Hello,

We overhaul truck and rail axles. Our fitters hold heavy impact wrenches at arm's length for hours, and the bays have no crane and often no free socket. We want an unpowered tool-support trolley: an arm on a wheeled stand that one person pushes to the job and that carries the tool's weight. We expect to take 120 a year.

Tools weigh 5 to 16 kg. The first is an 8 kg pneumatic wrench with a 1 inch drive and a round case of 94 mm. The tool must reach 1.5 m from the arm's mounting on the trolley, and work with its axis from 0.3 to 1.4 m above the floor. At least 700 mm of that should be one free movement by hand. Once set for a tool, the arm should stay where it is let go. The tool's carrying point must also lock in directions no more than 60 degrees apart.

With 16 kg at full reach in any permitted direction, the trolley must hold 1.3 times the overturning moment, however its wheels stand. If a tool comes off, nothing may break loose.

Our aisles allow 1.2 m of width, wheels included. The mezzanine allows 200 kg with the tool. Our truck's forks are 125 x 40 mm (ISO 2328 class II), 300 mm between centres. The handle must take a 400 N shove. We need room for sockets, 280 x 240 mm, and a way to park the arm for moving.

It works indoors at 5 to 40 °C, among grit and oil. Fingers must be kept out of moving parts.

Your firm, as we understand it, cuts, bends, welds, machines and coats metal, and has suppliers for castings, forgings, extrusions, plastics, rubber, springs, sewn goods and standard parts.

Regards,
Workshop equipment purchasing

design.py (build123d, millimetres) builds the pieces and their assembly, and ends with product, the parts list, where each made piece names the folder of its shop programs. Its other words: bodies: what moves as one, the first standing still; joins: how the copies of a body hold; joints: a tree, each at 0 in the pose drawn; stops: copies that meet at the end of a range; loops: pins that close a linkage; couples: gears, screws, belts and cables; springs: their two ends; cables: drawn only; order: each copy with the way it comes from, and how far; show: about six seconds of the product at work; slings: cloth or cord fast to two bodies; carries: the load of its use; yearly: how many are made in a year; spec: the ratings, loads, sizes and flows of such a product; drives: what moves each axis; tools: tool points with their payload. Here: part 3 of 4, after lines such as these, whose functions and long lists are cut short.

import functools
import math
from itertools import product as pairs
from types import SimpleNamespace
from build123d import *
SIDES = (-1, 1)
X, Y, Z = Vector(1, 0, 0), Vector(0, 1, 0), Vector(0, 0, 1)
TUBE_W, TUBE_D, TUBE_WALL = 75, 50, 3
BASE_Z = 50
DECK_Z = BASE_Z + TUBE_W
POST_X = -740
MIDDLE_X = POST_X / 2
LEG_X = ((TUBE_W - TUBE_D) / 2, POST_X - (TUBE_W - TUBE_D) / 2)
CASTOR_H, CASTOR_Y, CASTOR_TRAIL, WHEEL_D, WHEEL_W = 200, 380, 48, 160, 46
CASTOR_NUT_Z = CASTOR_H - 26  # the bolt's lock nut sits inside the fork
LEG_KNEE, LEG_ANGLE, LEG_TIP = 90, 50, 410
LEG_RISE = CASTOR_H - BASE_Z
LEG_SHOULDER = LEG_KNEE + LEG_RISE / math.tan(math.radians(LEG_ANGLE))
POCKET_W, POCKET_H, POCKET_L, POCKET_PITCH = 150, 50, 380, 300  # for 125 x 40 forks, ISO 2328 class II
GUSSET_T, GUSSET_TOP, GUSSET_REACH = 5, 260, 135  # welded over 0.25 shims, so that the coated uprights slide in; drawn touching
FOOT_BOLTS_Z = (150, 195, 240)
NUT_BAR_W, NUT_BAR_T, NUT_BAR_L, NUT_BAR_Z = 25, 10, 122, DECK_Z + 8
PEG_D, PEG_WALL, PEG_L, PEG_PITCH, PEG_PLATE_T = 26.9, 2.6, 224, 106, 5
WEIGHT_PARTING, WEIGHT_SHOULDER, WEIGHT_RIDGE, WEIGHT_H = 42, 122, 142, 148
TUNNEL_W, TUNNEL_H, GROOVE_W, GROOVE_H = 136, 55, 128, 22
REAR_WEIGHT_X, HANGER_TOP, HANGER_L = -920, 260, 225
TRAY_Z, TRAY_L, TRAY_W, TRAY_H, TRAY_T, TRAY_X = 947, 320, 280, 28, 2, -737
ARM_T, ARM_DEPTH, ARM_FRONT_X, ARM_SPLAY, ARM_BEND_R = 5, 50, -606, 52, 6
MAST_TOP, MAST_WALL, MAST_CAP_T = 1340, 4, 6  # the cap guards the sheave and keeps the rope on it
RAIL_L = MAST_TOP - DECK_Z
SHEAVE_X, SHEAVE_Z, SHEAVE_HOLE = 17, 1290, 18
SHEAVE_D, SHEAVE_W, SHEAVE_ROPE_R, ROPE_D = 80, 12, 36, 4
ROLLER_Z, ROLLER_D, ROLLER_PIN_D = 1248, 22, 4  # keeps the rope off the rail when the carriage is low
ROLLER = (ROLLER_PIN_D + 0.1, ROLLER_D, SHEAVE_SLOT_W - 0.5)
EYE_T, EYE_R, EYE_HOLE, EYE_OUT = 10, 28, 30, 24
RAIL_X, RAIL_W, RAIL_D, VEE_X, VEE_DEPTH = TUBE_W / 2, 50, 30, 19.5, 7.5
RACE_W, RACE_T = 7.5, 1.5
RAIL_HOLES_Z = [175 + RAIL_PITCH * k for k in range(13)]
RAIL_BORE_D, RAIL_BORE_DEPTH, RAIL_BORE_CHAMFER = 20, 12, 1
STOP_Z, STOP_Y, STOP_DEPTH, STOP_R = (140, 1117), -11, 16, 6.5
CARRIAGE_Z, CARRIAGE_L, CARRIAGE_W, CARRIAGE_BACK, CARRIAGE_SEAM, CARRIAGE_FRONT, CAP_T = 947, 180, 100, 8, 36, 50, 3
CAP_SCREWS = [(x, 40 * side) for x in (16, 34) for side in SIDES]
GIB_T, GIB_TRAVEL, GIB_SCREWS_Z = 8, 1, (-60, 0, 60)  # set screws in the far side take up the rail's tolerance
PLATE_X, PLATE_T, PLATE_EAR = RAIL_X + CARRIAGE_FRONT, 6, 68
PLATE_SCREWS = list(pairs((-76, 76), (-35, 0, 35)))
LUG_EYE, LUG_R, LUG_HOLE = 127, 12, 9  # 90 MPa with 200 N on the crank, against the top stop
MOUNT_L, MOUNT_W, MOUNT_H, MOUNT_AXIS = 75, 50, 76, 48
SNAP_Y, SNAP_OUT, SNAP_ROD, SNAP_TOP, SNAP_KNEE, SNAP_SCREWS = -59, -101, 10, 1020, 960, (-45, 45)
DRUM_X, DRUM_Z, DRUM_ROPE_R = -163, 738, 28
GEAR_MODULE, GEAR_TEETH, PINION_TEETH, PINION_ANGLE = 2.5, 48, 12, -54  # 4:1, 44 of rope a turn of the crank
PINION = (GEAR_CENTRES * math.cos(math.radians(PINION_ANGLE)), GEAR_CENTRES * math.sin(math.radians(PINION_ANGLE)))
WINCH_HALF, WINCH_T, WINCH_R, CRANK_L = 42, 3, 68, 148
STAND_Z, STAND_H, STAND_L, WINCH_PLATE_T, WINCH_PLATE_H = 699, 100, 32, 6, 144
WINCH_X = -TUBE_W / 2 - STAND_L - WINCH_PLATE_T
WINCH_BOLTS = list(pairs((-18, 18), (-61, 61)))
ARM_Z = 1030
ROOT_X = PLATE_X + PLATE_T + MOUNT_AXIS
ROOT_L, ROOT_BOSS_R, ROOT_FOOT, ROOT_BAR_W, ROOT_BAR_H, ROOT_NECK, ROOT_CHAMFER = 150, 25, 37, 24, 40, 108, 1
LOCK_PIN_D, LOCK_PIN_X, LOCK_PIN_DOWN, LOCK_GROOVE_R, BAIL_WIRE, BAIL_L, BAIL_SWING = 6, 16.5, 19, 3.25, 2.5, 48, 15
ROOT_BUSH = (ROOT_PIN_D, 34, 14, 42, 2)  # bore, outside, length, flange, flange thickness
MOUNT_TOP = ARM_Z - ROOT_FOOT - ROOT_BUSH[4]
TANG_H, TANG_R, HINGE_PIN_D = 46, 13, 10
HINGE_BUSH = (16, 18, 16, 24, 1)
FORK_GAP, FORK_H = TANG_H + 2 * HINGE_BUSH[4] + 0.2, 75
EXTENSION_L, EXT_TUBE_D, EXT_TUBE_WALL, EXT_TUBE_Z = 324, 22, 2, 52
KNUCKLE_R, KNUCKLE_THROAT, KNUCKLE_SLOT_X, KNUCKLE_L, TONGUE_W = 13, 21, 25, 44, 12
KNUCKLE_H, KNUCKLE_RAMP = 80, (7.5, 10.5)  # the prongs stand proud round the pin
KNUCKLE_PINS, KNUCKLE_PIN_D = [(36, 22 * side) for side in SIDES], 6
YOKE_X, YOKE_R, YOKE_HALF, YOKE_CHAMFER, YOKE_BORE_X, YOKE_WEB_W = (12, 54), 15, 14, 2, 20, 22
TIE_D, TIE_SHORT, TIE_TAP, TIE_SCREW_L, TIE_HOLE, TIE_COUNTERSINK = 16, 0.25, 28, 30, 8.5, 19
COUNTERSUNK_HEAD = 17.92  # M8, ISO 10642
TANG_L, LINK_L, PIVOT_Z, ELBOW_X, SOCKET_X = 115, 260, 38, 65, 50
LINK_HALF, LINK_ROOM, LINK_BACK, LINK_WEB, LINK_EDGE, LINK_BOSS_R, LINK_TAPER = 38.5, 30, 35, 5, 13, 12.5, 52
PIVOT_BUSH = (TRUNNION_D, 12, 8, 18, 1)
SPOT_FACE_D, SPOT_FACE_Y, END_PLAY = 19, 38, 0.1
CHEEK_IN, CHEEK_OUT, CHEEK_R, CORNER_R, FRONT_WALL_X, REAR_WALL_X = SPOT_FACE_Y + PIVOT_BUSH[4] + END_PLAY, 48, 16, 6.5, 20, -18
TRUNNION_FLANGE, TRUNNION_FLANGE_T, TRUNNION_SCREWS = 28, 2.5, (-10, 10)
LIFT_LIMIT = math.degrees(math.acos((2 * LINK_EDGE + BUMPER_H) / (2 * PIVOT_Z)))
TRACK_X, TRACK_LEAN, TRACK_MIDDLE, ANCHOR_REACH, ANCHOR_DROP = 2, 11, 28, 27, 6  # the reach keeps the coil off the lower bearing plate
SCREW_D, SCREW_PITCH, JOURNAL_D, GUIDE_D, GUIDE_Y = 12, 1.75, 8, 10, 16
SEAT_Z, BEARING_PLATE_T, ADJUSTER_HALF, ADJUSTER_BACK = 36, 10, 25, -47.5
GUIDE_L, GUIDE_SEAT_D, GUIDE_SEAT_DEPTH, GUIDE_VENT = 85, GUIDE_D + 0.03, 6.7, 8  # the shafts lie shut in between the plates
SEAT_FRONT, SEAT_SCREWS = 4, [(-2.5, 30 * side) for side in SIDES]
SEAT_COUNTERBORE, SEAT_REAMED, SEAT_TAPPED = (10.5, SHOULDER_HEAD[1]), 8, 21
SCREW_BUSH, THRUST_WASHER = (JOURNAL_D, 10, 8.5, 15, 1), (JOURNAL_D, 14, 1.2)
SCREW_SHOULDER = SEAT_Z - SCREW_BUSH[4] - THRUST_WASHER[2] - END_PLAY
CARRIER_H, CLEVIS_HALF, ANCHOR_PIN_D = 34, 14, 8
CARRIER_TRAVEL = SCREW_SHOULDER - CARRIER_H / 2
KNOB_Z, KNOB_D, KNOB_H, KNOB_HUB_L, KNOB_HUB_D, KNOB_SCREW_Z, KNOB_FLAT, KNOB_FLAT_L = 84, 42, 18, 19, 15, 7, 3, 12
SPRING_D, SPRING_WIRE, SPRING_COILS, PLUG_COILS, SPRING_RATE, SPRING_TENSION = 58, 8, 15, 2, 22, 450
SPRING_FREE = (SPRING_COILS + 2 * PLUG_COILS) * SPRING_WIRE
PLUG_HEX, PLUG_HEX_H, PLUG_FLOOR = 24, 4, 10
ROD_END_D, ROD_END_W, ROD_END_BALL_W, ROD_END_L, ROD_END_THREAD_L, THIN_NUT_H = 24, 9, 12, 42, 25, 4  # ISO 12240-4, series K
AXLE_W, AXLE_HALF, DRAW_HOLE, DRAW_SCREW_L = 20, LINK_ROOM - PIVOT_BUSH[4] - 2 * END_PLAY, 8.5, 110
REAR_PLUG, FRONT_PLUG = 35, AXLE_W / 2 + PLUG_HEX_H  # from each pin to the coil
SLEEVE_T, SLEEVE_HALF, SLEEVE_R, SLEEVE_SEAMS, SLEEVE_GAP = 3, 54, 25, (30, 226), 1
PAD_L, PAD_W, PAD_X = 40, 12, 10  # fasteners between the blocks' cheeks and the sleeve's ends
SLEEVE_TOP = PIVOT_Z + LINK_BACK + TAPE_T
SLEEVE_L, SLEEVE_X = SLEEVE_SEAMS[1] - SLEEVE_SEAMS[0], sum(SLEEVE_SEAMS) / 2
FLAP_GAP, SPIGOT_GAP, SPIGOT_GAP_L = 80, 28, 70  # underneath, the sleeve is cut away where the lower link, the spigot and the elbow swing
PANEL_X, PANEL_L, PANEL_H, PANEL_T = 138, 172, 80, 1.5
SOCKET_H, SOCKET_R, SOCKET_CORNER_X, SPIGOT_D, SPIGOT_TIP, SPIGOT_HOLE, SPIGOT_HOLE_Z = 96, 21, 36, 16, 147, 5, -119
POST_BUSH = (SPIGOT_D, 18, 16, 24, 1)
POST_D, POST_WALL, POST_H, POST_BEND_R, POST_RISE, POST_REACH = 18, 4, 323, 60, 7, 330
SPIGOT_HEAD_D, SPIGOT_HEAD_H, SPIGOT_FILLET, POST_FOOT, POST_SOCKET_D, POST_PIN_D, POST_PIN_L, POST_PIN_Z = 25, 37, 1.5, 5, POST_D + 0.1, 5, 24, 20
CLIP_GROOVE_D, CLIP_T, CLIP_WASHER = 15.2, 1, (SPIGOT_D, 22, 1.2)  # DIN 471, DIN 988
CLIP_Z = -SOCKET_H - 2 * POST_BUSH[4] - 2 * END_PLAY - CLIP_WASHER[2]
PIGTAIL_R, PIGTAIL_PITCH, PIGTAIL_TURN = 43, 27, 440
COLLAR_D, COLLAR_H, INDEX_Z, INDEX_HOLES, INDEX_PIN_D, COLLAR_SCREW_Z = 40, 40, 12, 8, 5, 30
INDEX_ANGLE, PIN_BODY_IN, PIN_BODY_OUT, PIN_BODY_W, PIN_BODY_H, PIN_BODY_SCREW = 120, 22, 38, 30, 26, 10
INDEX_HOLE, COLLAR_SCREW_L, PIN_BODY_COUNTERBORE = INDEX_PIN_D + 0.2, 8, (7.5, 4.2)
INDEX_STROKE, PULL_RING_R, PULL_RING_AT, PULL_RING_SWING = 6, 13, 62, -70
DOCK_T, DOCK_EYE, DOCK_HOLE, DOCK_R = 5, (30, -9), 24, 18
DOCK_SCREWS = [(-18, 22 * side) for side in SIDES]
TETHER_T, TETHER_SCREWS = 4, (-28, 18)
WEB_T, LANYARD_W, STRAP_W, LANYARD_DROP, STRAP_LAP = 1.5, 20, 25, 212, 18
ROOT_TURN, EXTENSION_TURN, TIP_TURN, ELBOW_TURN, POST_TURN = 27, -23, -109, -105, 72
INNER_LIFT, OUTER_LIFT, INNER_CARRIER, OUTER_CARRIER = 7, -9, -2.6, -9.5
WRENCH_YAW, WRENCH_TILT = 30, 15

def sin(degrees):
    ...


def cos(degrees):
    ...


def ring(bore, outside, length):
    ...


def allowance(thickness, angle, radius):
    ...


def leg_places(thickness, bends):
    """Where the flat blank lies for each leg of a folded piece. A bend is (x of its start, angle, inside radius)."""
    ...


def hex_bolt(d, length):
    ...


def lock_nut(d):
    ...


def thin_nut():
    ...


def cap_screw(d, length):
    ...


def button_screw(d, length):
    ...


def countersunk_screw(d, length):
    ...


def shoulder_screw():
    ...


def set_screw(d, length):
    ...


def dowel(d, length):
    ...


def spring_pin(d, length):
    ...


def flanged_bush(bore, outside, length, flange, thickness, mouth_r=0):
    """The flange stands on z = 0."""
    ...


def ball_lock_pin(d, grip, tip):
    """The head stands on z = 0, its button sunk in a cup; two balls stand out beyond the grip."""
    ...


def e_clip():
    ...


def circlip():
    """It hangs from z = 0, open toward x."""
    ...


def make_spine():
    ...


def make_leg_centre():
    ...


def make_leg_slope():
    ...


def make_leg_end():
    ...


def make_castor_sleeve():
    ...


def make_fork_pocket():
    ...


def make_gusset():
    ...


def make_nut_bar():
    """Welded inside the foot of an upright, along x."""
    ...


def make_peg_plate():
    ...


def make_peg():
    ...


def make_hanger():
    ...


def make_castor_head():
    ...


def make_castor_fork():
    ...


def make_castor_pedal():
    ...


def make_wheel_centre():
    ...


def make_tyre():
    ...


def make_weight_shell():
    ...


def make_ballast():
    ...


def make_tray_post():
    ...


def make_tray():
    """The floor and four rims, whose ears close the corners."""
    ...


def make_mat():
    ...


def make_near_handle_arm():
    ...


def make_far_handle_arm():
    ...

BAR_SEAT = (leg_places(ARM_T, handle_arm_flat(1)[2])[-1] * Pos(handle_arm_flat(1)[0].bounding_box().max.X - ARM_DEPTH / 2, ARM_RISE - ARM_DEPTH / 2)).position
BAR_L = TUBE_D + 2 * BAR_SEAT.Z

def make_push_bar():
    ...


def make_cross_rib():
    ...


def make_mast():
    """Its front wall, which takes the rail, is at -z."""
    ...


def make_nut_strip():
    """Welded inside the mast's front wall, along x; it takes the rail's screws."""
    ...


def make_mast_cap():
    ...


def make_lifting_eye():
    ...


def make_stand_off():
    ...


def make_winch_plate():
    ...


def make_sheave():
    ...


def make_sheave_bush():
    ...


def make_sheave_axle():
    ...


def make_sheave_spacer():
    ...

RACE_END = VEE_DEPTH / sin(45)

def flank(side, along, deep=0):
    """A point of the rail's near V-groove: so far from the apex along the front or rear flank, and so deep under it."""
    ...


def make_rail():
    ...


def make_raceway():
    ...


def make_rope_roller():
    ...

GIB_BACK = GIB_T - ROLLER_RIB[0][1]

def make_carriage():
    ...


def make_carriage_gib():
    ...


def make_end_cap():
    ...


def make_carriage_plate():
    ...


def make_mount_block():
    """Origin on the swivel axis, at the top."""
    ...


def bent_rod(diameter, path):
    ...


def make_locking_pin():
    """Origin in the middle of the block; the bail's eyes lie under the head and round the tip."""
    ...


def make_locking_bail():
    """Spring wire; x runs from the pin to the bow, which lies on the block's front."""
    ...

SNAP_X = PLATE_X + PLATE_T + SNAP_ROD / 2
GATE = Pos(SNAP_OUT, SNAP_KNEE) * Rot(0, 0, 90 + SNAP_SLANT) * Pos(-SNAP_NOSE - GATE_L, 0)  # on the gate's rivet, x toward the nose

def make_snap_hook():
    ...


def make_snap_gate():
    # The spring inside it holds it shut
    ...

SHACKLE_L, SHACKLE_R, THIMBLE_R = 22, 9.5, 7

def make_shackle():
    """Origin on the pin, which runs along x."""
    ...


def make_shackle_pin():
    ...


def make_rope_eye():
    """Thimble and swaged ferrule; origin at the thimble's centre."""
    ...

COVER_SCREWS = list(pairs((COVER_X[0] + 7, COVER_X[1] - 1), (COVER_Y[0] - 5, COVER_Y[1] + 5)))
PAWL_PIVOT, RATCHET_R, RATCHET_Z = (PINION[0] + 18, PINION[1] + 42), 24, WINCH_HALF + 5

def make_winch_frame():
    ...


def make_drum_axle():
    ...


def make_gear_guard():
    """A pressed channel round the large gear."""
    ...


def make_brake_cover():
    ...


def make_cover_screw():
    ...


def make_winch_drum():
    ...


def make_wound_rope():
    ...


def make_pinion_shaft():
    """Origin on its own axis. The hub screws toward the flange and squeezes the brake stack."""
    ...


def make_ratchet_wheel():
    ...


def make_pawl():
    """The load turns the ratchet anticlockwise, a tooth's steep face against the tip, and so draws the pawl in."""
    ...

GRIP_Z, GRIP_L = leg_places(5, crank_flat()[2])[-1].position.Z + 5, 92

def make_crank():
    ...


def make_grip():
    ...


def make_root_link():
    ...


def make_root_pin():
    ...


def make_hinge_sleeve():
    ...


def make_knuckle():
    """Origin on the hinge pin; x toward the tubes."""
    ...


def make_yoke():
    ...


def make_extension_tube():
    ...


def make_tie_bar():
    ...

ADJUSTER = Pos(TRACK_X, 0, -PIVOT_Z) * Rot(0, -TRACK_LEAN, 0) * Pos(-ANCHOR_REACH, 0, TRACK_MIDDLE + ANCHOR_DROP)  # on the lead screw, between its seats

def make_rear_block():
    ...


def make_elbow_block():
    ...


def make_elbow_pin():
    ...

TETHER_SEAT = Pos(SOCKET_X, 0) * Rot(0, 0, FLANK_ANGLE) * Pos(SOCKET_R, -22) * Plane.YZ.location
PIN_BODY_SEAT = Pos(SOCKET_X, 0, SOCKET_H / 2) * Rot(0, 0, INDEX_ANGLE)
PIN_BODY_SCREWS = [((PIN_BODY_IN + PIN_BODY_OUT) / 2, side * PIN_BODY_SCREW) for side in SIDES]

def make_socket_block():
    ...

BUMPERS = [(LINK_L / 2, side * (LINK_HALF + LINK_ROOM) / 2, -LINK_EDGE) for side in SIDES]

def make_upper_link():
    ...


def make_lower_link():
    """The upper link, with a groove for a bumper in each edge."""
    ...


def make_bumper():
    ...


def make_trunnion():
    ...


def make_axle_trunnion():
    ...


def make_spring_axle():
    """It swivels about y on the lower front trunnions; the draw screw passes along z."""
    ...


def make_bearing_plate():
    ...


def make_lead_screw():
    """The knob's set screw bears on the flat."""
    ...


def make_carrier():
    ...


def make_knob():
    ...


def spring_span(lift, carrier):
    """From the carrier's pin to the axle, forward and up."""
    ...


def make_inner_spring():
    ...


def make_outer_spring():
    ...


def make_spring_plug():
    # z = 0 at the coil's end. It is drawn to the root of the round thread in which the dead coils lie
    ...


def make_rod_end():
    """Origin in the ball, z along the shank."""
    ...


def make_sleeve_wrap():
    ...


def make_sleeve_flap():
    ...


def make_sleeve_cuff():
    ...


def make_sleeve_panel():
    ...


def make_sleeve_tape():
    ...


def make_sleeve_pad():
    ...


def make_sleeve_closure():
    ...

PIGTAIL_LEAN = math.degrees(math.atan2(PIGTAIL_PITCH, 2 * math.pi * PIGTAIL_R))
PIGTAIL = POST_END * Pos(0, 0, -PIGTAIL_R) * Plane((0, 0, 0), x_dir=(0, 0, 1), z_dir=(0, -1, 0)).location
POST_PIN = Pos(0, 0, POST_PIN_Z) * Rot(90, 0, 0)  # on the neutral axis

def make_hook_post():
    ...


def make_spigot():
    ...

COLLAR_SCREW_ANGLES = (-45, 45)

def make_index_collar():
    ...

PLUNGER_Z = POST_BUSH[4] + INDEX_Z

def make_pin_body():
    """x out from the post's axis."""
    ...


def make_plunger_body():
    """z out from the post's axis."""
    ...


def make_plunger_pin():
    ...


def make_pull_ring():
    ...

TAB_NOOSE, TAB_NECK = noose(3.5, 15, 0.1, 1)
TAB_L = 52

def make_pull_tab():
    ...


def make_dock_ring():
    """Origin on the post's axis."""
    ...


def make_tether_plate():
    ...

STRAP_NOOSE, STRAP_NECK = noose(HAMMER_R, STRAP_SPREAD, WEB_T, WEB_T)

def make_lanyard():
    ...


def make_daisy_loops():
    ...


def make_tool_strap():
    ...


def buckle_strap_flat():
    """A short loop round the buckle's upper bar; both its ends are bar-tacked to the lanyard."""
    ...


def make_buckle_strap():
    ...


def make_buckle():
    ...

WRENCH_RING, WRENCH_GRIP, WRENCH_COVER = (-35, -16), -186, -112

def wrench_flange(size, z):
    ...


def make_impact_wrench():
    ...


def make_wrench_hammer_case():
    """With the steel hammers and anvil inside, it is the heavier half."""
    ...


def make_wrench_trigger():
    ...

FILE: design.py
def make_wrench_bumper():
    with BuildPart() as part:
        extrude(wrench_flange(114, WRENCH_RING[0]), WRENCH_RING[1] - WRENCH_RING[0])
        fillet(part.edges().filter_by(Axis.Z, reverse=True), 4)
        extrude(wrench_flange(100, WRENCH_RING[0]), WRENCH_RING[1] - WRENCH_RING[0], mode=Mode.SUBTRACT)
    return part.part


def make_wrench_side_handle():
    with BuildPart() as part:
        with BuildLine() as path:
            FilletPolyline((-42, 57, -24), (-42, 98, -8), (42, 98, -8), (42, 57, -24), radius=16)
        add(bent_rod(22, path.wire()))
        split(bisect_by=Plane.XZ.offset(-62), keep=Keep.BOTTOM)
        with Locations((0, 57, -22)):
            Box(108, 7, 14, align=(Align.CENTER, Align.MIN, Align.CENTER))
    return part.part


def make_wrench_inlet():
    with BuildPart() as part:
        with BuildSketch(Plane.YZ.offset(102)):
            with Locations((0, WRENCH_GRIP)):
                RegularPolygon(16, 6)
                Circle(8, mode=Mode.SUBTRACT)
        extrude(amount=14)
    return part.part


def make_wrench_plate():
    with BuildPart() as part:
        with BuildSketch(Plane.XZ.offset(15)):
            with Locations((55, WRENCH_GRIP + 42)):
                RectangleRounded(20, 36, 4)
        extrude(amount=3)
        with BuildSketch(Plane.XZ.offset(18)):
            with Locations((55, WRENCH_GRIP + 42)):
                with GridLocations(12, 27, 2, 2):
                    Circle(2.5)
        extrude(amount=1.5, taper=20)
    return part.part


# Where the pieces stand

FLIP = Rot(180, 0, 0)


def frame(origin, z, x=None):
    return Plane(origin, x_dir=x, z_dir=z).location


def at(place, x=0, y=0, z=0):
    return [round(v, 3) for v in (place * Pos(x, y, z)).position]


def way(place, direction):
    return [round(v, 5) for v in (place * Pos(direction)).position - place.position]


def both_ends(place, half):
    return [place * Pos(0, 0, half), place * FLIP * Pos(0, 0, half)]


def outward(place, z):
    """Two frames on a pivot, their z to the right and to the left."""
    return [place * Pos(0, 0, z) * Rot(-90 * side, 0, 0) for side in SIDES]


def segment(hinge, lift, carrier):
    s = SimpleNamespace(hinge=hinge, lift=lift, carrier_z=carrier, rear=hinge * Pos(TANG_L, 0))
    s.front = s.rear * Pos(LINK_L * cos(lift), 0, LINK_L * sin(lift))
    s.upper = s.rear * Pos(0, 0, PIVOT_Z) * Rot(0, -lift, 0)
    s.sleeve = s.upper * Pos(0, 0, -PIVOT_Z)
    s.lower = s.rear * Pos(0, 0, -PIVOT_Z) * Rot(0, -lift, 0) * FLIP
    s.pivots = [seat for z in (-PIVOT_Z, PIVOT_Z) for block in (s.rear, s.front) for seat in outward(block, z)]
    s.screw = s.rear * ADJUSTER
    s.seats = both_ends(s.screw, SEAT_Z)
    run, rise = spring_span(lift, carrier)
    s.eye = s.screw * Pos(ANCHOR_REACH, 0, carrier - ANCHOR_DROP) * Rot(0, TRACK_LEAN + math.degrees(math.atan2(run, rise)), 0)
    s.end = s.eye * Pos(0, 0, math.hypot(run, rise)) * FLIP
    return s


LEGS = [Pos(x, 0) * Rot(0, 0, 90 * side) for x in LEG_X for side in SIDES]
CASTORS = [leg * Pos(CASTOR_Y, 0) for leg in LEGS]
WHEELS = [castor * frame((CASTOR_TRAIL, 0, WHEEL_D / 2), Y) for castor in CASTORS]
WEIGHTS = [Pos(MIDDLE_X, 0, DECK_Z + POCKET_H), Pos(REAR_WEIGHT_X, 0, HANGER_TOP - TUNNEL_H) * Rot(0, 0, -90), Pos(REAR_WEIGHT_X, 0, HANGER_TOP - TUNNEL_H + WEIGHT_SHOULDER) * Rot(0, 0, 90)]
SHEAVE = frame((SHEAVE_X, 0, SHEAVE_Z), -Y, X)
FOOT_SEATS = [frame((x, side * (TUBE_D / 2 + GUSSET_T), z), side * Y, X) for side in SIDES for x in (0, POST_X) for z in FOOT_BOLTS_Z]
ROPE_ROLLER = frame((RAIL_X + VEE_X, 0, ROLLER_Z), -Y, X)
RACEWAYS = [Pos(RAIL_X, 0, DECK_Z + RAIL_L / 2) * Rot(turn, 0, 0) * Pos(*flank(side, RACE_END - RACE_W / 2, RACE_T / 2)) * Rot(0, 0, -45 * side) for turn in (0, 180) for side in SIDES]
WINCH = frame((DRUM_X, 0, DRUM_Z), -Y, X)
PINION_SHAFT = WINCH * Pos(*PINION)
CRANK = PINION_SHAFT * Pos(0, 0, 68) * Rot(0, 0, 90)
WINCH_SEATS = [frame((WINCH_X, y, STAND_Z + z), X, Y) for y, z in WINCH_BOLTS]
CARRIAGE = Pos(RAIL_X, 0, CARRIAGE_Z)
PLATE = frame((PLATE_X, 0, CARRIAGE_Z), X, Z)
SNAP = frame((SNAP_X, 0, 0), X, Y)
SHACKLE = Pos(at(PLATE, LUG_EYE + LUG_HOLE / 2 - 4, 0, PLATE_T / 2))
ROPE_EYE = SHACKLE * Pos(0, 0, SHACKLE_L) * Rot(0, -8, 0) * Pos(0, 0, THIMBLE_R + 4.1)
MOUNT = Pos(ROOT_X, 0, MOUNT_TOP)
LOCK_PIN = MOUNT * frame((LOCK_PIN_X, 0, -LOCK_PIN_DOWN), -Y, -Z) * Rot(0, 0, BAIL_SWING)
ROOT = Pos(ROOT_X, 0, ARM_Z) * Rot(0, 0, ROOT_TURN)
EXTENSION = ROOT * Pos(ROOT_L, 0) * Rot(0, 0, EXTENSION_TURN)
KNUCKLES = [EXTENSION, EXTENSION * Pos(EXTENSION_L, 0) * Rot(0, 0, 180)]
TUBE_SEATS = [EXTENSION * frame((YOKE_BORE_X, 0, side * EXT_TUBE_Z), X) for side in SIDES]
TIE_SEATS = [place * frame((YOKE_X[0] + (TIE_COUNTERSINK - COUNTERSUNK_HEAD) / 2, 0, side * EXT_TUBE_Z), -X) for place in KNUCKLES for side in SIDES]
INNER = segment(EXTENSION * Pos(EXTENSION_L, 0) * Rot(0, 0, TIP_TURN), INNER_LIFT, INNER_CARRIER)
OUTER = segment(INNER.front * Pos(ELBOW_X, 0) * Rot(0, 0, ELBOW_TURN), OUTER_LIFT, OUTER_CARRIER)
SEGMENTS = (INNER, OUTER)
HINGES = (EXTENSION, INNER.hinge, OUTER.hinge)
SOCKET = OUTER.front * Pos(SOCKET_X, 0)
POST = SOCKET * Pos(0, 0, SOCKET_H / 2 + POST_BUSH[4]) * Rot(0, 0, POST_TURN)
COLLAR = POST * Rot(0, 0, INDEX_ANGLE - POST_TURN)
PIN_BODY = OUTER.front * PIN_BODY_SEAT
PLUNGER = PIN_BODY * Pos(0, 0, PLUNGER_Z) * Rot(0, 90, 0)
PULL_RING = PIN_BODY * Pos(PULL_RING_AT, 0, PLUNGER_Z) * Rot(0, 0, PULL_RING_SWING) * Pos(PULL_RING_R - 0.3, 0)
DOCK = SOCKET * Pos(0, 0, -SOCKET_H / 2 - DOCK_T)
TETHER = OUTER.front * TETHER_SEAT
LOOP_FOOT = POST * PIGTAIL * Rot(0, 0, -180 - POST_RISE) * Pos(PIGTAIL_R, 0, PIGTAIL_PITCH * (180 + POST_RISE) / 360) * Rot(-PIGTAIL_LEAN, 0, 0)
SLING_PIVOT = frame(LOOP_FOOT.position, Z, (*way(LOOP_FOOT, -Y)[:2], 0))
SLING = Pos(LOOP_FOOT.position) * Pos(0, 0, POST_D / 2 + 4.6) * Rot(0, 0, WRENCH_YAW)
WRENCH = SLING * Pos(0, -WEB_T / 2 - 0.05, 10 - LANYARD_DROP) * Rot(0, 90 - WRENCH_TILT, 0) * Pos(STRAP_LAP / 2 + STRAP_NECK, 0)
BUCKLE_STRAP, TOOL_STRAP = (WRENCH * frame((-STRAP_LAP - STRAP_NECK, side * 1.5 * WEB_T, 0), -side * Y, X) for side in SIDES)
BUCKLE = BUCKLE_STRAP * leg_places(*buckle_strap_flat()[1:])[1] * Pos(STRAP_LAP + allowance(WEB_T, *STRAP_NOOSE[0]), 0)

if __name__ == "__main__":
    leg_centre, leg_slope, leg_end, fork_pocket, gusset, peg = make_leg_centre(), make_leg_slope(), make_leg_end(), make_fork_pocket(), make_gusset(), make_peg()
    nut_bar, castor_sleeve, spring_axle, spring_plug, rod_end = make_nut_bar(), make_castor_sleeve(), make_spring_axle(), make_spring_plug(), make_rod_end()
    castor_head, castor_fork, castor_pedal, wheel_centre, tyre = make_castor_head(), make_castor_fork(), make_castor_pedal(), make_wheel_centre(), make_tyre()
    weight_shell, ballast, raceway, end_cap = make_weight_shell(), make_ballast(), make_raceway(), make_end_cap()
    hinge_sleeve, tie_bar, tie_screw, axle_trunnion = make_hinge_sleeve(), make_tie_bar(), countersunk_screw(8, TIE_SCREW_L), make_axle_trunnion()
    knuckle, yoke, extension_tube, rear_block, upper_link, lower_link = make_knuckle(), make_yoke(), make_extension_tube(), make_rear_block(), make_upper_link(), make_lower_link()
    trunnion, bearing_plate, lead_screw, carrier, knob, bumper = make_trunnion(), make_bearing_plate(), make_lead_screw(), make_carrier(), make_knob(), make_bumper()
    sleeve_wrap, sleeve_flap, sleeve_cuff = make_sleeve_wrap(), make_sleeve_flap(), make_sleeve_cuff()
    sleeve_panel, sleeve_tape, sleeve_pad, sleeve_closure = make_sleeve_panel(), make_sleeve_tape(), make_sleeve_pad(), make_sleeve_closure()
    thrust_washer, eye_nut, draw_screw, castor_nut, gib_screw = ring(*THRUST_WASHER), thin_nut(), hex_bolt(8, DRAW_SCREW_L), lock_nut(12), set_screw(6, 12)
    hinge_bush, screw_bush, root_bush, post_bush, pivot_bush = (flanged_bush(*sizes) for sizes in (HINGE_BUSH, SCREW_BUSH, ROOT_BUSH, (*POST_BUSH, SPIGOT_FILLET), PIVOT_BUSH))
    hinge_pin, cover_screw, brake_disc = ball_lock_pin(HINGE_PIN_D, KNUCKLE_H, 11), make_cover_screw(), ring(16, 38, 2)
    m8_washer, m10_washer, m12_washer, m8_nut, m10_nut = ring(8.4, 16, 1.6), ring(10.5, 20, 2), ring(13, 24, 2.5), lock_nut(8), lock_nut(10)
    castor_bolt, foot_bolt, winch_bolt, rail_screw, seat_screw, pin_body_screw = hex_bolt(12, 120), hex_bolt(10, 25), hex_bolt(8, 25), cap_screw(8, 35), shoulder_screw(), cap_screw(4, 30)
    stop_screw, plate_screw, m4_screw, m5_screw, tether_screw = cap_screw(8, 12), button_screw(8, 20), button_screw(4, 10), button_screw(5, 16), button_screw(5, 12)
    knuckle_pin, guide_shaft, anchor_pin, knob_screw, collar_screw = dowel(KNUCKLE_PIN_D, 26), dowel(GUIDE_D, GUIDE_L), dowel(ANCHOR_PIN_D, 2 * CLEVIS_HALF), set_screw(5, 12), set_screw(6, COLLAR_SCREW_L)
    pivots = [seat for s in SEGMENTS for seat in s.pivots]
    low = Pos(0, 0, BASE_Z + TUBE_W / 2)

    assembly = Compound(children=[
        low * Pos(LEG_X[1] + TUBE_D / 2, 0) * make_spine(),  # Spine-1
        *[low * leg * Pos(-LEG_KNEE, 0) * leg_centre for leg in LEGS[::2]],  # Leg centre
        *[low * leg * Pos(LEG_KNEE, 0) * Rot(0, -LEG_ANGLE, 0) * leg_slope for leg in LEGS],  # Leg slope
        *[low * leg * Pos(LEG_SHOULDER, 0, LEG_RISE) * leg_end for leg in LEGS],  # Leg end
        *[frame((MIDDLE_X + side * POCKET_PITCH / 2, -POCKET_L / 2, DECK_Z + POCKET_H / 2), Z, Y) * fork_pocket for side in SIDES],  # Fork pocket
        *[frame((x, side * (TUBE_D + GUSSET_T) / 2 + inward * GUSSET_T / 2, 0), -inward * Y, inward * X) * gusset for x, inward in ((0, -1), (POST_X, 1)) for side in SIDES],  # Gusset
        Pos(MIDDLE_X, 0, DECK_Z) * make_peg_plate(),  # Peg plate-1
        *[Pos(MIDDLE_X, side * PEG_PITCH / 2, DECK_Z + PEG_PLATE_T) * peg for side in SIDES],  # Peg
        *[Pos(REAR_WEIGHT_X + side * PEG_PITCH / 2, 0, HANGER_TOP) * peg for side in SIDES],  # Peg
        *[castor * castor_head for castor in CASTORS],  # Castor head
        *[castor * castor_fork for castor in CASTORS],  # Castor fork
        *[castor * castor_pedal for castor in CASTORS],  # Castor pedal
        *[wheel * wheel_centre for wheel in WHEELS],  # Wheel centre
        *[wheel * tyre for wheel in WHEELS],  # Tyre
        *[castor * Pos(0, 0, CASTOR_H + TUBE_WALL) * castor_sleeve for castor in CASTORS],  # Castor sleeve
        *[castor * Pos(0, 0, CASTOR_H + TUBE_W) * m12_washer for castor in CASTORS],  # Castor washer
        *[castor * Pos(0, 0, CASTOR_H + TUBE_W + 2.5) * castor_bolt for castor in CASTORS],  # Castor bolt
        *[castor * Pos(0, 0, CASTOR_NUT_Z) * FLIP * castor_nut for castor in CASTORS],  # Castor nut
        *[place * weight_shell for place in WEIGHTS],  # Weight shell
        *[place * ballast for place in WEIGHTS],  # Ballast
        frame((POST_X, 0, DECK_Z), -X, Z) * make_tray_post(),  # Tray post-1
        *[frame((x, side * (TUBE_D / 2 - wall - NUT_BAR_T / 2), NUT_BAR_Z), -X, Z) * nut_bar for x, wall in ((0, MAST_WALL), (POST_X, TUBE_WALL)) for side in SIDES],  # Nut bar
        frame((POST_X - TUBE_W / 2, 0, HANGER_TOP - TUBE_W / 2), Z, -X) * make_hanger(),  # Hanger-1
        Pos(TRAY_X, 0, TRAY_Z) * make_tray(),  # Tray-1
        Pos(TRAY_X, 0, TRAY_Z + TRAY_T) * make_mat(),  # Mat-1
        frame((ARM_FRONT_X, -TUBE_D / 2, TRAY_Z), -Y, -X) * make_near_handle_arm(),  # Near handle arm-1
        frame((ARM_FRONT_X, TUBE_D / 2, TRAY_Z), Y, -X) * make_far_handle_arm(),  # Far handle arm-1
        frame((ARM_FRONT_X - BAR_SEAT.X, -BAR_L / 2, TRAY_Z + BAR_SEAT.Y), Y) * make_push_bar(),  # Push bar-1
        frame((ARM_FRONT_X, 0, TRAY_Z), X, Y) * make_cross_rib(),  # Cross rib-1
        frame((0, 0, DECK_Z), -X, Z) * make_mast(),  # Mast-1
        frame((RAIL_X - MAST_WALL - NUT_BAR_T / 2, 0, NUT_BAR_Z), -X, Z) * make_nut_strip(),  # Nut strip-1
        Pos(0, 0, MAST_TOP - MAST_CAP_T) * make_mast_cap(),  # Mast cap-1
        frame((-TUBE_W / 2, EYE_T / 2, MAST_TOP - EYE_R - 1), -Y, X) * make_lifting_eye(),  # Lifting eye-1
        frame((-TUBE_W / 2, 0, STAND_Z), Z, -X) * make_stand_off(),  # Stand-off tube-1
        frame((WINCH_X, 0, STAND_Z), X, Y) * make_winch_plate(),  # Winch plate-1
        *[seat * Pos(0, 0, 2) * foot_bolt for seat in FOOT_SEATS],  # Foot bolt
        SHEAVE * Pos(0, 0, TUBE_D / 2 + 2) * hex_bolt(10, 70),  # Sheave bolt-1
        *[seat * m10_washer for seat in (*FOOT_SEATS, *both_ends(SHEAVE, TUBE_D / 2))],  # M10 washer
        SHEAVE * FLIP * Pos(0, 0, TUBE_D / 2 + 2) * m10_nut,  # Sheave nut-1
        SHEAVE * make_sheave(),  # Sheave-1
        SHEAVE * make_sheave_bush(),  # Sheave bush-1
        SHEAVE * make_sheave_axle(),  # Sheave axle-1
        SHEAVE * Pos(0, 0, -TUBE_D / 2) * make_sheave_spacer(),  # Sheave spacer-1
        Pos(RAIL_X, 0, DECK_Z) * make_rail(),  # Rail-1
        *[place * raceway for place in RACEWAYS],  # Raceway
        ROPE_ROLLER * Pos(0, 0, -ROLLER[2] / 2) * make_rope_roller(),  # Rope roller-1
        ROPE_ROLLER * Pos(0, 0, -18) * dowel(ROLLER_PIN_D, 36),  # Roller pin-1
        *[frame((RAIL_X + RAIL_D - RAIL_BORE_DEPTH, 0, z), X) * rail_screw for z in RAIL_HOLES_Z],  # Rail screw
        *[frame((RAIL_X + RAIL_D, STOP_Y, z), X) * stop_screw for z in STOP_Z],  # Stop screw
        WINCH * make_winch_frame(),  # Winch frame-1
        WINCH * make_drum_axle(),  # Drum axle-1
        WINCH * make_gear_guard(),  # Gear guard-1
        WINCH * make_brake_cover(),  # Brake cover-1
        *[WINCH * Pos(x, y, WINCH_HALF + 1.2) * cover_screw for x, y in COVER_SCREWS],  # Cover screw
        WINCH * make_winch_drum(),  # Winch drum-1
        WINCH * make_wound_rope(),  # Wound rope-1
        PINION_SHAFT * make_pinion_shaft(),  # Pinion shaft-1
        *[PINION_SHAFT * Pos(0, 0, z) * brake_disc for z in (RATCHET_Z - 2, RATCHET_Z + 5)],  # Brake disc
        PINION_SHAFT * Pos(0, 0, RATCHET_Z) * make_ratchet_wheel(),  # Ratchet wheel-1
        PINION_SHAFT * Pos(0, 0, RATCHET_Z) * make_pawl(),  # Pawl-1
        CRANK * make_crank(),  # Crank-1
        CRANK * Pos(0, 0, 5) * m10_nut,  # Crank nut-1
        CRANK * Pos(CRANK_L, 0, GRIP_Z) * make_grip(),  # Grip-1
        *[seat * FLIP * Pos(0, 0, WINCH_T) * winch_bolt for seat in WINCH_SEATS],  # Winch bolt
        *[seat * Pos(0, 0, WINCH_PLATE_T) * m8_washer for seat in WINCH_SEATS],  # Winch washer
        *[seat * Pos(0, 0, WINCH_PLATE_T + 1.6) * m8_nut for seat in WINCH_SEATS],  # Winch nut
        CARRIAGE * make_carriage(),  # Carriage-1
        CARRIAGE * make_carriage_gib(),  # Carriage gib-1
        *[CARRIAGE * frame((VEE_X, GIB_BACK + 12, z), Y) * gib_screw for z in GIB_SCREWS_Z],  # Gib screw
        *[place * end_cap for place in both_ends(CARRIAGE, CARRIAGE_L / 2)],  # End cap
        *[place * Pos(x, y) * m4_screw for place in both_ends(CARRIAGE, CARRIAGE_L / 2 + CAP_T) for x, y in CAP_SCREWS],  # End cap screw
        PLATE * make_carriage_plate(),  # Carriage plate-1
        *[PLATE * Pos(x, y, PLATE_T) * plate_screw for x, y in PLATE_SCREWS],  # Plate screw
        MOUNT * make_mount_block(),  # Mount block-1
        *[seat * root_bush for seat in both_ends(MOUNT * Pos(0, 0, -MOUNT_H / 2), MOUNT_H / 2)],  # Root bush
        LOCK_PIN * make_locking_pin(),  # Locking pin-1
        LOCK_PIN * make_locking_bail(),  # Locking bail-1
        SNAP * make_snap_hook(),  # Snap hook-1
        SNAP * GATE * make_snap_gate(),  # Snap gate-1
        *[PLATE * Pos(z, -SNAP_Y) * FLIP * m5_screw for z in SNAP_SCREWS],  # Snap hook screw
        SHACKLE * make_shackle(),  # Shackle-1
        SHACKLE * make_shackle_pin(),  # Shackle pin-1
        ROPE_EYE * make_rope_eye(),  # Rope eye-1
        ROOT * make_root_link(),  # Root link-1
        ROOT * Pos(0, 0, -ROOT_FOOT) * make_root_pin(),  # Root pin-1
        *[seat * hinge_bush for place in HINGES for seat in both_ends(place, TANG_H / 2)],  # Hinge bush
        *[place * hinge_sleeve for place in HINGES],  # Hinge sleeve
        *[place * knuckle for place in KNUCKLES],  # Knuckle
        *[place * yoke for place in KNUCKLES],  # Yoke
        *[place * frame((x, KNUCKLE_R, z), -Y) * knuckle_pin for place in KNUCKLES for x, z in KNUCKLE_PINS],  # Knuckle pin
        *[seat * extension_tube for seat in TUBE_SEATS],  # Extension tube
        *[seat * Pos(0, 0, TIE_SHORT) * tie_bar for seat in TUBE_SEATS],  # Tie bar
        *[seat * tie_screw for seat in TIE_SEATS],  # Tie screw
        *[place * Pos(0, 0, KNUCKLE_H / 2) * hinge_pin for place in KNUCKLES],  # Hinge pin
        *[s.rear * rear_block for s in SEGMENTS],  # Rear block
        INNER.front * make_elbow_block(),  # Elbow block-1
        OUTER.hinge * Pos(0, 0, FORK_H / 2) * make_elbow_pin(),  # Elbow pin-1
        OUTER.hinge * Pos(0, 0, -FORK_H / 2 - 1.22) * e_clip(),  # Elbow clip-1
        OUTER.front * make_socket_block(),  # Socket block-1
        *[s.upper * upper_link for s in SEGMENTS],  # Upper link
        *[s.lower * lower_link for s in SEGMENTS],  # Lower link
        *[s.lower * Pos(spot) * FLIP * bumper for s in SEGMENTS for spot in BUMPERS],  # Bumper
        *[seat * Pos(0, 0, SPOT_FACE_Y) * pivot_bush for seat in pivots],  # Pivot bush
        *[seat * Pos(0, 0, CHEEK_OUT) * trunnion for s in SEGMENTS for seat in (*s.pivots[:2], *s.pivots[4:])],  # Trunnion
        *[seat * Pos(0, 0, CHEEK_OUT) * axle_trunnion for s in SEGMENTS for seat in s.pivots[2:4]],  # Axle trunnion
        *[seat * Pos(x, 0, CHEEK_OUT + TRUNNION_FLANGE_T) * m4_screw for seat in pivots for x in TRUNNION_SCREWS],  # Trunnion screw
        *[seat * bearing_plate for s in SEGMENTS for seat in s.seats],  # Bearing plate
        *[seat * FLIP * screw_bush for s in SEGMENTS for seat in s.seats],  # Screw bush
        *[seat * Pos(x, y, BEARING_PLATE_T - SEAT_COUNTERBORE[1]) * seat_screw for s in SEGMENTS for seat in s.seats for x, y in SEAT_SCREWS],  # Bearing plate screw
        *[s.screw * Pos(0, side * GUIDE_Y, -GUIDE_L / 2) * guide_shaft for s in SEGMENTS for side in SIDES],  # Guide shaft
        *[s.screw * lead_screw for s in SEGMENTS],  # Lead screw
        *[seat * thrust_washer for s in SEGMENTS for seat in both_ends(s.screw, SCREW_SHOULDER)],  # Thrust washer
        *[s.screw * Pos(0, 0, KNOB_Z) * knob for s in SEGMENTS],  # Knob
        *[s.screw * frame((KNOB_FLAT + 12, 0, KNOB_Z + KNOB_SCREW_Z), X) * knob_screw for s in SEGMENTS],  # Knob screw
        *[s.screw * Pos(0, 0, s.carrier_z) * carrier for s in SEGMENTS],  # Carrier
        *[s.eye * frame((0, -CLEVIS_HALF, 0), Y) * anchor_pin for s in SEGMENTS],  # Anchor pin
        *[s.eye * rod_end for s in SEGMENTS],  # Rod end
        *[s.eye * Pos(0, 0, REAR_PLUG - PLUG_HEX_H - THIN_NUT_H) * eye_nut for s in SEGMENTS],  # Rod end nut
        *[place * spring_plug for s in SEGMENTS for place in (s.eye * Pos(0, 0, REAR_PLUG), s.end * Pos(0, 0, FRONT_PLUG))],  # Spring plug
        INNER.eye * Pos(0, 0, REAR_PLUG) * make_inner_spring(),  # Inner spring-1
        OUTER.eye * Pos(0, 0, REAR_PLUG) * make_outer_spring(),  # Outer spring-1
        *[s.end * spring_axle for s in SEGMENTS],  # Spring axle
        *[seat * Pos(0, 0, AXLE_HALF) * pivot_bush for s in SEGMENTS for seat in s.pivots[2:4]],  # Axle bush
        *[s.end * FLIP * Pos(0, 0, AXLE_W / 2) * draw_screw for s in SEGMENTS],  # Draw screw
        *[s.upper * Pos(LINK_L / 2, 0, LINK_BACK) * sleeve_tape for s in SEGMENTS],  # Sleeve tape
        *[seat * Pos(x, 0, CHEEK_OUT) * sleeve_pad for s in SEGMENTS for block, x in ((s.rear, PAD_X), (s.front, -PAD_X)) for seat in outward(block, 0)],  # Sleeve pad
        *[s.sleeve * frame((SLEEVE_X, SLEEVE_GAP / 2, -SLEEVE_TOP - SLEEVE_T), Z, Y) * sleeve_wrap for s in SEGMENTS],  # Sleeve wrap
        *[s.sleeve * Pos(SLEEVE_SEAMS[0], 0) * Rot(0, 0, 180) * sleeve_flap for s in SEGMENTS],  # Sleeve flap
        *[s.sleeve * Pos(SLEEVE_SEAMS[1], 0) * sleeve_cuff for s in SEGMENTS],  # Sleeve cuff
        *[s.sleeve * FLIP * Pos(SLEEVE_X - SPIGOT_GAP_L / 2, 0, SLEEVE_TOP + SLEEVE_T) * sleeve_closure for s in SEGMENTS],  # Sleeve closure
        *[seat * Pos(PANEL_X, 0, SLEEVE_HALF + SLEEVE_T) * sleeve_panel for s in SEGMENTS for seat in outward(s.sleeve, 0)],  # Sleeve panel
        *[seat * post_bush for seat in both_ends(SOCKET, SOCKET_H / 2)],  # Post bush
        PIN_BODY * make_pin_body(),  # Pin body-1
        *[PIN_BODY * Pos(x, y, PIN_BODY_H - PIN_BODY_COUNTERBORE[1]) * pin_body_screw for x, y in PIN_BODY_SCREWS],  # Pin body screw
        PLUNGER * make_plunger_body(),  # Plunger body-1
        PLUNGER * make_plunger_pin(),  # Plunger pin-1
        PULL_RING * Rot(90, 0, 0) * make_pull_ring(),  # Pull ring-1
        PULL_RING * frame((0, -1.05, -PULL_RING_R - 0.9 - TAB_L - TAB_NECK), Y, Z) * make_pull_tab(),  # Pull tab-1
        DOCK * make_dock_ring(),  # Dock ring-1
        *[DOCK * Pos(x, y) * FLIP * m5_screw for x, y in DOCK_SCREWS],  # Dock ring screw
        TETHER * make_tether_plate(),  # Tether plate-1
        *[TETHER * Pos(0, z, TETHER_T) * tether_screw for z in TETHER_SCREWS],  # Tether screw
        POST * make_hook_post(),  # Hook post-1
        POST * make_spigot(),  # Spigot-1
        POST * POST_PIN * Pos(0, 0, -POST_PIN_L / 2) * spring_pin(POST_PIN_D, POST_PIN_L),  # Post pin-1
        POST * Pos(0, 0, CLIP_Z) * ring(*CLIP_WASHER),  # Post washer-1
        POST * Pos(0, 0, CLIP_Z) * circlip(),  # Post clip-1
        COLLAR * make_index_collar(),  # Index collar-1
        *[COLLAR * Rot(0, 0, angle) * frame((SPIGOT_HEAD_D / 2 - 0.025 + COLLAR_SCREW_L, 0, COLLAR_SCREW_Z), X) * collar_screw for angle in COLLAR_SCREW_ANGLES],  # Collar screw
        SLING * frame((0, -WEB_T - 0.05, -LANYARD_DROP), Y, Z) * make_lanyard(),  # Lanyard-1
        SLING * frame((0, -WEB_T - 0.05, 24 - LANYARD_DROP), -Y, Z) * make_daisy_loops(),  # Daisy loops-1
        TOOL_STRAP * make_tool_strap(),  # Tool strap-1
        BUCKLE_STRAP * make_buckle_strap(),  # Buckle strap-1
        BUCKLE * make_buckle(),  # Buckle-1
        WRENCH * make_impact_wrench(),  # Impact wrench-1
        WRENCH * make_wrench_hammer_case(),  # Wrench hammer case-1
        WRENCH * make_wrench_trigger(),  # Wrench trigger-1
        WRENCH * make_wrench_bumper(),  # Wrench bumper-1
        WRENCH * make_wrench_side_handle(),  # Wrench side handle-1
        WRENCH * make_wrench_inlet(),  # Wrench inlet-1
        WRENCH * make_wrench_plate(),  # Wrench plate-1
    ])


YELLOW, BLACK, CLOTH, BRIGHT = "#f5b800 paint", "#151517 anodised", "#1b1b26 fabric", "zinc steel"
CASSETTE_UNIT = "aluminium roller cassette 100 x 180 with adjustable preload and wiper plates, for a V-grooved rail 50 x 30"
RAIL_UNIT = f"V-grooved aluminium guide rail {RAIL_W} x {RAIL_D} x {RAIL_L} with hardened and ground raceways, matched to the roller cassette"
STEEL, ALUMINIUM, ALLOY_STEEL, TURNING_STEEL = "mild steel S235", "aluminium 6061-T6", "alloy steel 42CrMo4", "free-cutting steel 11SMnPb30"
CASTOR_UNIT = "swivel castor 160 mm with total lock, M12 bolt hole, 300 kg"
WINCH_UNIT = "hand winch 540 kg, 4:1, with load-pressure brake and 4 mm wire rope"
WRENCH_UNIT, SNAP_UNIT, SHACKLE_UNIT = "pneumatic impact wrench, 1 inch drive", "snap hook 10 x 190 with sprung gate, bolt-on", "dee shackle 1/4 inch with screw pin"
SPRING_UNIT = (f"shot-peened chrome-silicon extension spring {SPRING_WIRE} x {SPRING_D} with screwed-in M8 plugs, EN 13906-2: {SPRING_COILS} active coils, free length {SPRING_FREE:.0f}, "
               f"{SPRING_RATE} N/mm, initial tension {SPRING_TENSION} N")
PLUNGER_UNIT, LOCK_PIN_UNIT = "spring index plunger 5 mm, M10x1, with pull ring", f"locking pin {LOCK_PIN_D} x {MOUNT_W} with wire bail"


def made(material, finish, *names, **more):
    return {name: {"folder": name.lower().replace(" ", "_").replace("-", "_"), "material": material, "finish": finish, **more} for name in names}


def bought(name, material, finish, grams=None, **more):
    return {"bought": name, "material": material, "finish": finish, **({"grams": grams} if grams else {}), **more}


def bush(sizes, kind="PTFE-lined bronze bush", material="phosphor bronze", finish="bronze"):
    bore, outside, length, _, flange_t = sizes
    return bought(f"flanged {kind} {bore} x {outside} x {length + flange_t}, ISO 3547", material, finish)


def hard_dowel(d, length):
    return bought(f"hardened dowel pin {d} m6 x {length}, ISO 8734", "bearing steel 100Cr6", "steel")


def thread(male, d, pitch, start, end):
    return {"male": male, "d": d, "pitch": pitch, "from": list(start), "to": list(end)}


def copies(name, *numbers):
    return [f"{name}-{n}" for n in numbers]


def one(*names):
    return [f"{name}-1" for name in names]


def span(name, first, count):
    return copies(name, *range(first, first + count))


def put(names, direction=None, travel=0, **more):
    step = {"put": [names] if isinstance(names, str) else names, **more}
    return {**step, "from": list(direction), "travel": travel} if direction else step


def hinge(name, on, moves, place, axis=Z, **more):
    return {"name": name, "type": "hinge", "on": on, "moves": moves, "at": at(place), "axis": way(place, axis), **more}


def slide(name, on, moves, place, **more):
    return {**hinge(name, on, moves, place, **more), "type": "slide"}


def both_ways(limit, drawn):
    return [round(-limit - drawn, 1), round(limit - drawn, 1)]


def unfolded(*but):
    """The swivels that straighten the arm before another joint runs through its range."""
    straight = {"elbow": -ELBOW_TURN, "extension tip": -TIP_TURN, "extension root": -EXTENSION_TURN, "root swivel": -ROOT_TURN}
    return {name: angle for name, angle in straight.items() if name not in but}

def segment_parts(s, n, name, parent, front_block, on_front):
    """Bodies, joints, loops, joins and steps of lift segment n. Its pivots count lower rear, lower front, upper rear, upper front."""
    p, two = 8 * n - 7, 2 * n - 1
    rear, lower, upper, front, screw, nut, eye, axle = (f"{name} {part}" for part in ("rear block", "lower link", "upper link", "front block", "lead screw", "carrier", "spring eye", "spring axle"))
    spring, c, pair = f"{name.capitalize()} spring-1", lambda piece: f"{piece}-{n}", lambda piece: span(piece, two, 2)
    wrap, flap, cuff, tape, closure = (c(f"Sleeve {piece}") for piece in ("wrap", "flap", "cuff", "tape", "closure"))
    panels, pads = pair("Sleeve panel"), span("Sleeve pad", 4 * n - 3, 4)
    right, left, up, down, ahead = (way(s.rear, v) for v in (-Y, Y, Z, -Z, X))
    screw_up, screw_down, pull, push = way(s.screw, Z), way(s.screw, -Z), way(s.eye, Z), way(s.eye, -Z)
    pins = [*span("Trunnion", 6 * n - 5, 2), *pair("Axle trunnion"), *span("Trunnion", 6 * n - 3, 4)]
    trunnions = lambda *numbers: [pins[k] for k in numbers]
    their_screws = lambda *numbers: [copy for k in numbers for copy in span("Trunnion screw", 2 * (p + k) - 1, 2)]
    bushed = lambda link, first: [put(link), *[put(copies("Pivot bush", first + side, first + side + 2), out, 12) for side, out in enumerate((right, left))]]
    return SimpleNamespace(
        bodies={
            rear: [c("Rear block"), *span("Hinge bush", two + 2, 2), *pair("Bearing plate"), *pair("Screw bush"), *span("Bearing plate screw", 4 * n - 3, 4),
                   *pair("Guide shaft"), *trunnions(0, 1, 4, 5), *their_screws(0, 1, 4, 5), *pads[:2], flap],
            lower: [c("Lower link"), *pair("Bumper"), *span("Pivot bush", p, 4)],
            upper: [c("Upper link"), *span("Pivot bush", p + 4, 4), tape, wrap, closure, cuff, *panels],
            front: [front_block, *trunnions(2, 3, 6, 7), *their_screws(2, 3, 6, 7), *pads[2:], *on_front],
            screw: [c("Lead screw"), *pair("Thrust washer"), c("Knob"), c("Knob screw")],
            nut: [c("Carrier"), c("Anchor pin")],
            eye: [c("Rod end"), c("Rod end nut"), f"Spring plug-{two}"],
            axle: [c("Spring axle"), *pair("Axle bush"), c("Draw screw"), f"Spring plug-{two + 1}", spring],
        },
        joints=[
            hinge(parent[0], parent[1], rear, s.hinge, range=parent[2], after=unfolded(parent[0]) if n == 1 else {"extension tip": -TIP_TURN, "outer lift": -s.lift}),
            # The spring carries the weight and presses the bushes onto the trunnions, whose drag takes what is left over
            hinge(f"{name} lift", rear, lower, s.lower, Y, range=both_ways(LIFT_LIMIT, s.lift), after=unfolded(), holds_by=[f"Pivot bush-{p}", pins[0]]),
            hinge(f"{name} upper pivot", rear, upper, s.upper, -Y),
            hinge(f"{name} front pivot", lower, front, s.end, Y),
            hinge(f"{name} knob", rear, screw, s.screw, after=unfolded()),
            slide(f"{name} carrier", rear, nut, s.screw, range=both_ways(CARRIER_TRAVEL, s.carrier_z), after=unfolded()),
            hinge(f"{name} spring eye", nut, eye, s.eye, Y),
            slide(f"{name} spring stretch", eye, axle, s.eye),
        ],
        loops=[{"between": [upper, front], "at": at(s.front, z=PIVOT_Z), "axis": left}, {"between": [axle, front], "at": at(s.end), "axis": left}],
        couples=[{"follows": f"{name} carrier", "drive": f"{name} knob", "ratio": -SCREW_PITCH / 360, "between": [c("Carrier"), c("Lead screw")]}],
        stops=[{"joint": f"{name} lift", "at": limit, "between": [c("Upper link"), f"Bumper-{two}"]} for limit in both_ways(LIFT_LIMIT, s.lift)],
        springs=[{"copy": spring, "from": [eye, at(s.eye, z=REAR_PLUG)], "to": [axle, at(s.end, z=FRONT_PLUG)]}],
        # The wrap rides on the upper link. Flap and cuff are sewn to it and fastened to their blocks' cheeks; they fold as the links swing
        slings=[[flap, upper, rear], [cuff, upper, front]],
        joins=[
            *[[f"Hinge bush-{k + 2}", c("Rear block"), "press"] for k in (two, two + 1)],
            *[[f"Screw bush-{k}", f"Bearing plate-{k}", "press"] for k in (two, two + 1)],
            *[[f"Pivot bush-{p + k}", c("Upper link" if k > 3 else "Lower link"), "press"] for k in range(8)],
            *[[piece, c("Spring axle"), "press"] for piece in pair("Axle bush")],
            *[[piece, c("Lower link"), "press"] for piece in pair("Bumper")],
            [c("Anchor pin"), c("Carrier"), "press"],
            # The self-adhesive halves of tape and pads stick to link and blocks, the others are sewn into the sleeve; the closure's halves are sewn to the wrap's two edges
            *[[pad, c("Rear block") if k < 2 else front_block, "glue"] for k, pad in enumerate(pads)], [tape, c("Upper link"), "glue"],
            *[[piece, wrap, "sew"] for piece in (tape, closure, flap, cuff, *panels)], *[[pad, flap if k < 2 else cuff, "sew"] for k, pad in enumerate(pads)],
        ],
        order=[
            {"group": f"{name} spring eye", "steps": [put(c("Rod end")), put(c("Rod end nut"), pull, 20)]},
            {"group": f"{name} spring axle", "steps": [put(c("Spring axle")), put(f"Axle bush-{two}", right, 12), put(f"Axle bush-{two + 1}", left, 12)]},
            # The draw screw is only started here, and the spring stays slack. It is run home when all trunnions are in, with the segment on its lower stop
            {"group": f"{name} spring", "steps": [
                put([spring, *pair("Spring plug")]), put(f"@{name} spring eye", push, 15), put(f"@{name} spring axle", pull, 10), put(c("Draw screw"), pull, DRAW_SCREW_L + 5),
                put(c("Carrier"), push, 30), put(c("Anchor pin"), left, 32), put(c("Lead screw"), screw_up, 90), put(f"Thrust washer-{two}", screw_up, 70), put(f"Thrust washer-{two + 1}", screw_down, 15)]},
            {"group": f"{name} lower plate", "steps": [put(f"Bearing plate-{two + 1}"), put(f"Screw bush-{two + 1}", screw_up, 12)]},
            {"group": f"{name} upper plate", "steps": [put(f"Bearing plate-{two}"), put(f"Screw bush-{two}", screw_down, 12)]},
            {"group": f"{name} lower link", "steps": [*bushed(c("Lower link"), p), put(pair("Bumper"), way(s.sleeve, Z), 10)]},
            {"group": f"{name} upper link", "steps": bushed(c("Upper link"), p + 4)},
            {"group": f"{name} segment", "steps": [
                put(c("Rear block")), put(f"Hinge bush-{two + 3}", down, 20), put(f"Hinge sleeve-{n + 1}", up, 50), put(f"Hinge bush-{two + 2}", up, 20),
                put(f"@{name} spring", ahead, 70), put(f"@{name} lower plate", screw_down, 30), put(span("Bearing plate screw", 4 * n - 1, 2), screw_down, 25), put(pair("Guide shaft"), screw_up, 90),
                put(f"@{name} upper plate", screw_up, 70), put(span("Bearing plate screw", 4 * n - 3, 2), screw_up, 25),
                put(f"@{name} lower link", down, 70), put(f"@{name} upper link", up, 70), put(front_block, ahead, 50),
                *[put(pieces(*range(side, 8, 2)), out, 32) for side, out in enumerate((right, left)) for pieces in (trunnions, their_screws)],
                put(c("Knob"), screw_up, 40), put(c("Knob screw"), way(s.screw, X), 20),
                put(pads[::2], right, 10), put(pads[1::2], left, 10), put(tape, way(s.sleeve, Z), 10),
                *[put(piece, in_place="opened") for piece in (wrap, flap, cuff)], put(panels[0], right, 10), put(panels[1], left, 10), put(closure, way(s.sleeve, -Z), 10)]},
        ])


KNUCKLE_LIMIT, ELBOW_LIMIT, ROOT_LIMITS, DOCK_DIP = 113, 110, (-105, 125), -10
CARRIAGE_RANGE = [STOP_Z[0] + STOP_R - (CARRIAGE_Z - CARRIAGE_L / 2 - CAP_T), STOP_Z[1] - STOP_R - (CARRIAGE_Z + CARRIAGE_L / 2 + CAP_T)]
ROPE_A_DEGREE, WINCH_RATIO = math.radians(DRUM_ROPE_R), -PINION_TEETH / GEAR_TEETH  # the crank lifts clockwise
ROPE_RISE = math.degrees(math.atan2(SHEAVE_Z - DRUM_Z, SHEAVE_X - DRUM_X))
ROPE_WAY = [cos(ROPE_RISE), 0, sin(ROPE_RISE)]
TO_ROLLER = (RAIL_X + VEE_X - SHEAVE_X, ROLLER_Z - SHEAVE_Z)
ROLLER_ROPE_R = (ROLLER_D + ROPE_D) / 2
ROPE_FALL = math.degrees(math.atan2(TO_ROLLER[1], TO_ROLLER[0]) - math.asin((SHEAVE_ROPE_R - ROLLER_ROPE_R) / math.hypot(*TO_ROLLER)))
ON_SOCKET = [*span("Post bush", 1, 2), *span("Pin body screw", 1, 2), *span("Dock ring screw", 1, 2), *span("Tether screw", 1, 2), *one("Pin body", "Plunger body", "Dock ring", "Tether plate")]
WRENCH_PARTS = one("Impact wrench", "Wrench hammer case", "Wrench trigger", "Wrench bumper", "Wrench side handle", "Wrench inlet", "Wrench plate")
CRANK_PARTS = [*one("Pinion shaft", "Crank", "Grip"), *span("Brake disc", 1, 2)]
DRUM_PARTS = one("Winch drum", "Wound rope")
SHOWN = ("crank", "root swivel", "extension root", "extension tip", "inner lift", "elbow", "outer lift", "index pin", "post swivel", "snap gate")
ARM = [segment_parts(INNER, 1, "inner", ("extension tip", "extension", both_ways(KNUCKLE_LIMIT, TIP_TURN)), "Elbow block-1", [*one("Elbow pin", "Elbow clip"), "Hinge sleeve-3"]),
       segment_parts(OUTER, 2, "outer", ("elbow", "inner front block", both_ways(ELBOW_LIMIT, ELBOW_TURN)), "Socket block-1", ON_SOCKET)]


def of_arm(key):
    return [item for parts in ARM for item in getattr(parts, key)]


product = {
    "name": "Tool-support trolley with a two-segment balancing arm",
    "yearly": 120,
    "pieces": {
        **made(STEEL, YELLOW, "Spine", "Leg centre", "Leg slope", "Leg end", "Fork pocket", "Gusset", "Peg plate", "Peg", "Tray post", "Hanger", "Tray", "Near handle arm", "Far handle arm",
               "Push bar", "Cross rib", "Mast", "Lifting eye", "Stand-off tube", "Winch plate", "Carriage plate", "Mount block", "Nut bar", "Nut strip", "Mast cap"),
        **made(STEEL, BRIGHT, "Castor sleeve"),
        **made("HDPE", "#f2620f plastic", "Weight shell"),
        **made("rubber", "black rubber", "Mat"),
        **made(TURNING_STEEL, BRIGHT, "Sheave", "Sheave spacer"),
        # With a hinge at 90 degrees the load twists root link and extension by up to 350 N m: 64 MPa in the link's solid bar
        **made("aluminium 7075-T6", BLACK, "Root link", "Yoke"),
        **made(ALLOY_STEEL, "#151517 paint", "Extension tube"),
        **made(ALUMINIUM, "aluminium", "Tie bar"),
        **made(ALLOY_STEEL, "nickel", "Knuckle"),  # heat-treated bar, 42CrMo4+QT
        **made("aluminium 7075-T6", BLACK, "Rear block"),  # its tang has the root link's eye
        **made(ALUMINIUM, BLACK, "Elbow block", "Socket block", "Upper link", "Lower link"),
        **made(ALLOY_STEEL, "blackened steel", "Bearing plate"),  # heat-treated bar: the lower plate takes the lead screw's thrust
        **made(ALUMINIUM, BLACK, "Index collar", "Pin body"),
        **made("aluminium 5052-H32", BLACK, "Tether plate"),
        **made("structural steel S355", "blackened steel", "Dock ring"),
        **made(ALLOY_STEEL, "blackened steel", "Root pin", "Elbow pin", "Spring axle", "Trunnion", "Axle trunnion", "Hinge sleeve", "Sheave axle"),
        **made(ALLOY_STEEL, "blackened steel", "Lead screw", threads=[thread(True, SCREW_D, SCREW_PITCH, (0, 0, -SCREW_SHOULDER), (0, 0, SCREW_SHOULDER))]),
        **made("phosphor bronze", "bronze", "Carrier", threads=[thread(False, SCREW_D, SCREW_PITCH, (0, 0, -CARRIER_H / 2), (0, 0, CARRIER_H / 2))]),
        **made("acetal (POM)", "black plastic", "Rope roller"),
        **made("fabric", CLOTH, "Sleeve wrap", "Sleeve flap", "Sleeve cuff", "Sleeve panel", "Sleeve tape", "Sleeve closure"),
        **made("fabric", "#121214 fabric", "Lanyard", "Daisy loops", "Tool strap", "Buckle strap", "Pull tab"),
        **made("stainless steel 304", "stainless steel", "Hook post"),
        **made("stainless steel 420", "stainless steel", "Spigot"),
        "Castor head": bought(CASTOR_UNIT, STEEL, BRIGHT, 400),
        "Castor fork": bought(CASTOR_UNIT, STEEL, BRIGHT, 850),
        "Castor pedal": bought(CASTOR_UNIT, STEEL, BRIGHT, 140),
        "Wheel centre": bought(CASTOR_UNIT, "PA6", "#1c2a86 plastic", 350),
        "Tyre": bought(CASTOR_UNIT, "rubber", "black rubber", 420),
        "Ballast": bought("poured concrete", "concrete", "#9a9a96 paint", 23400),
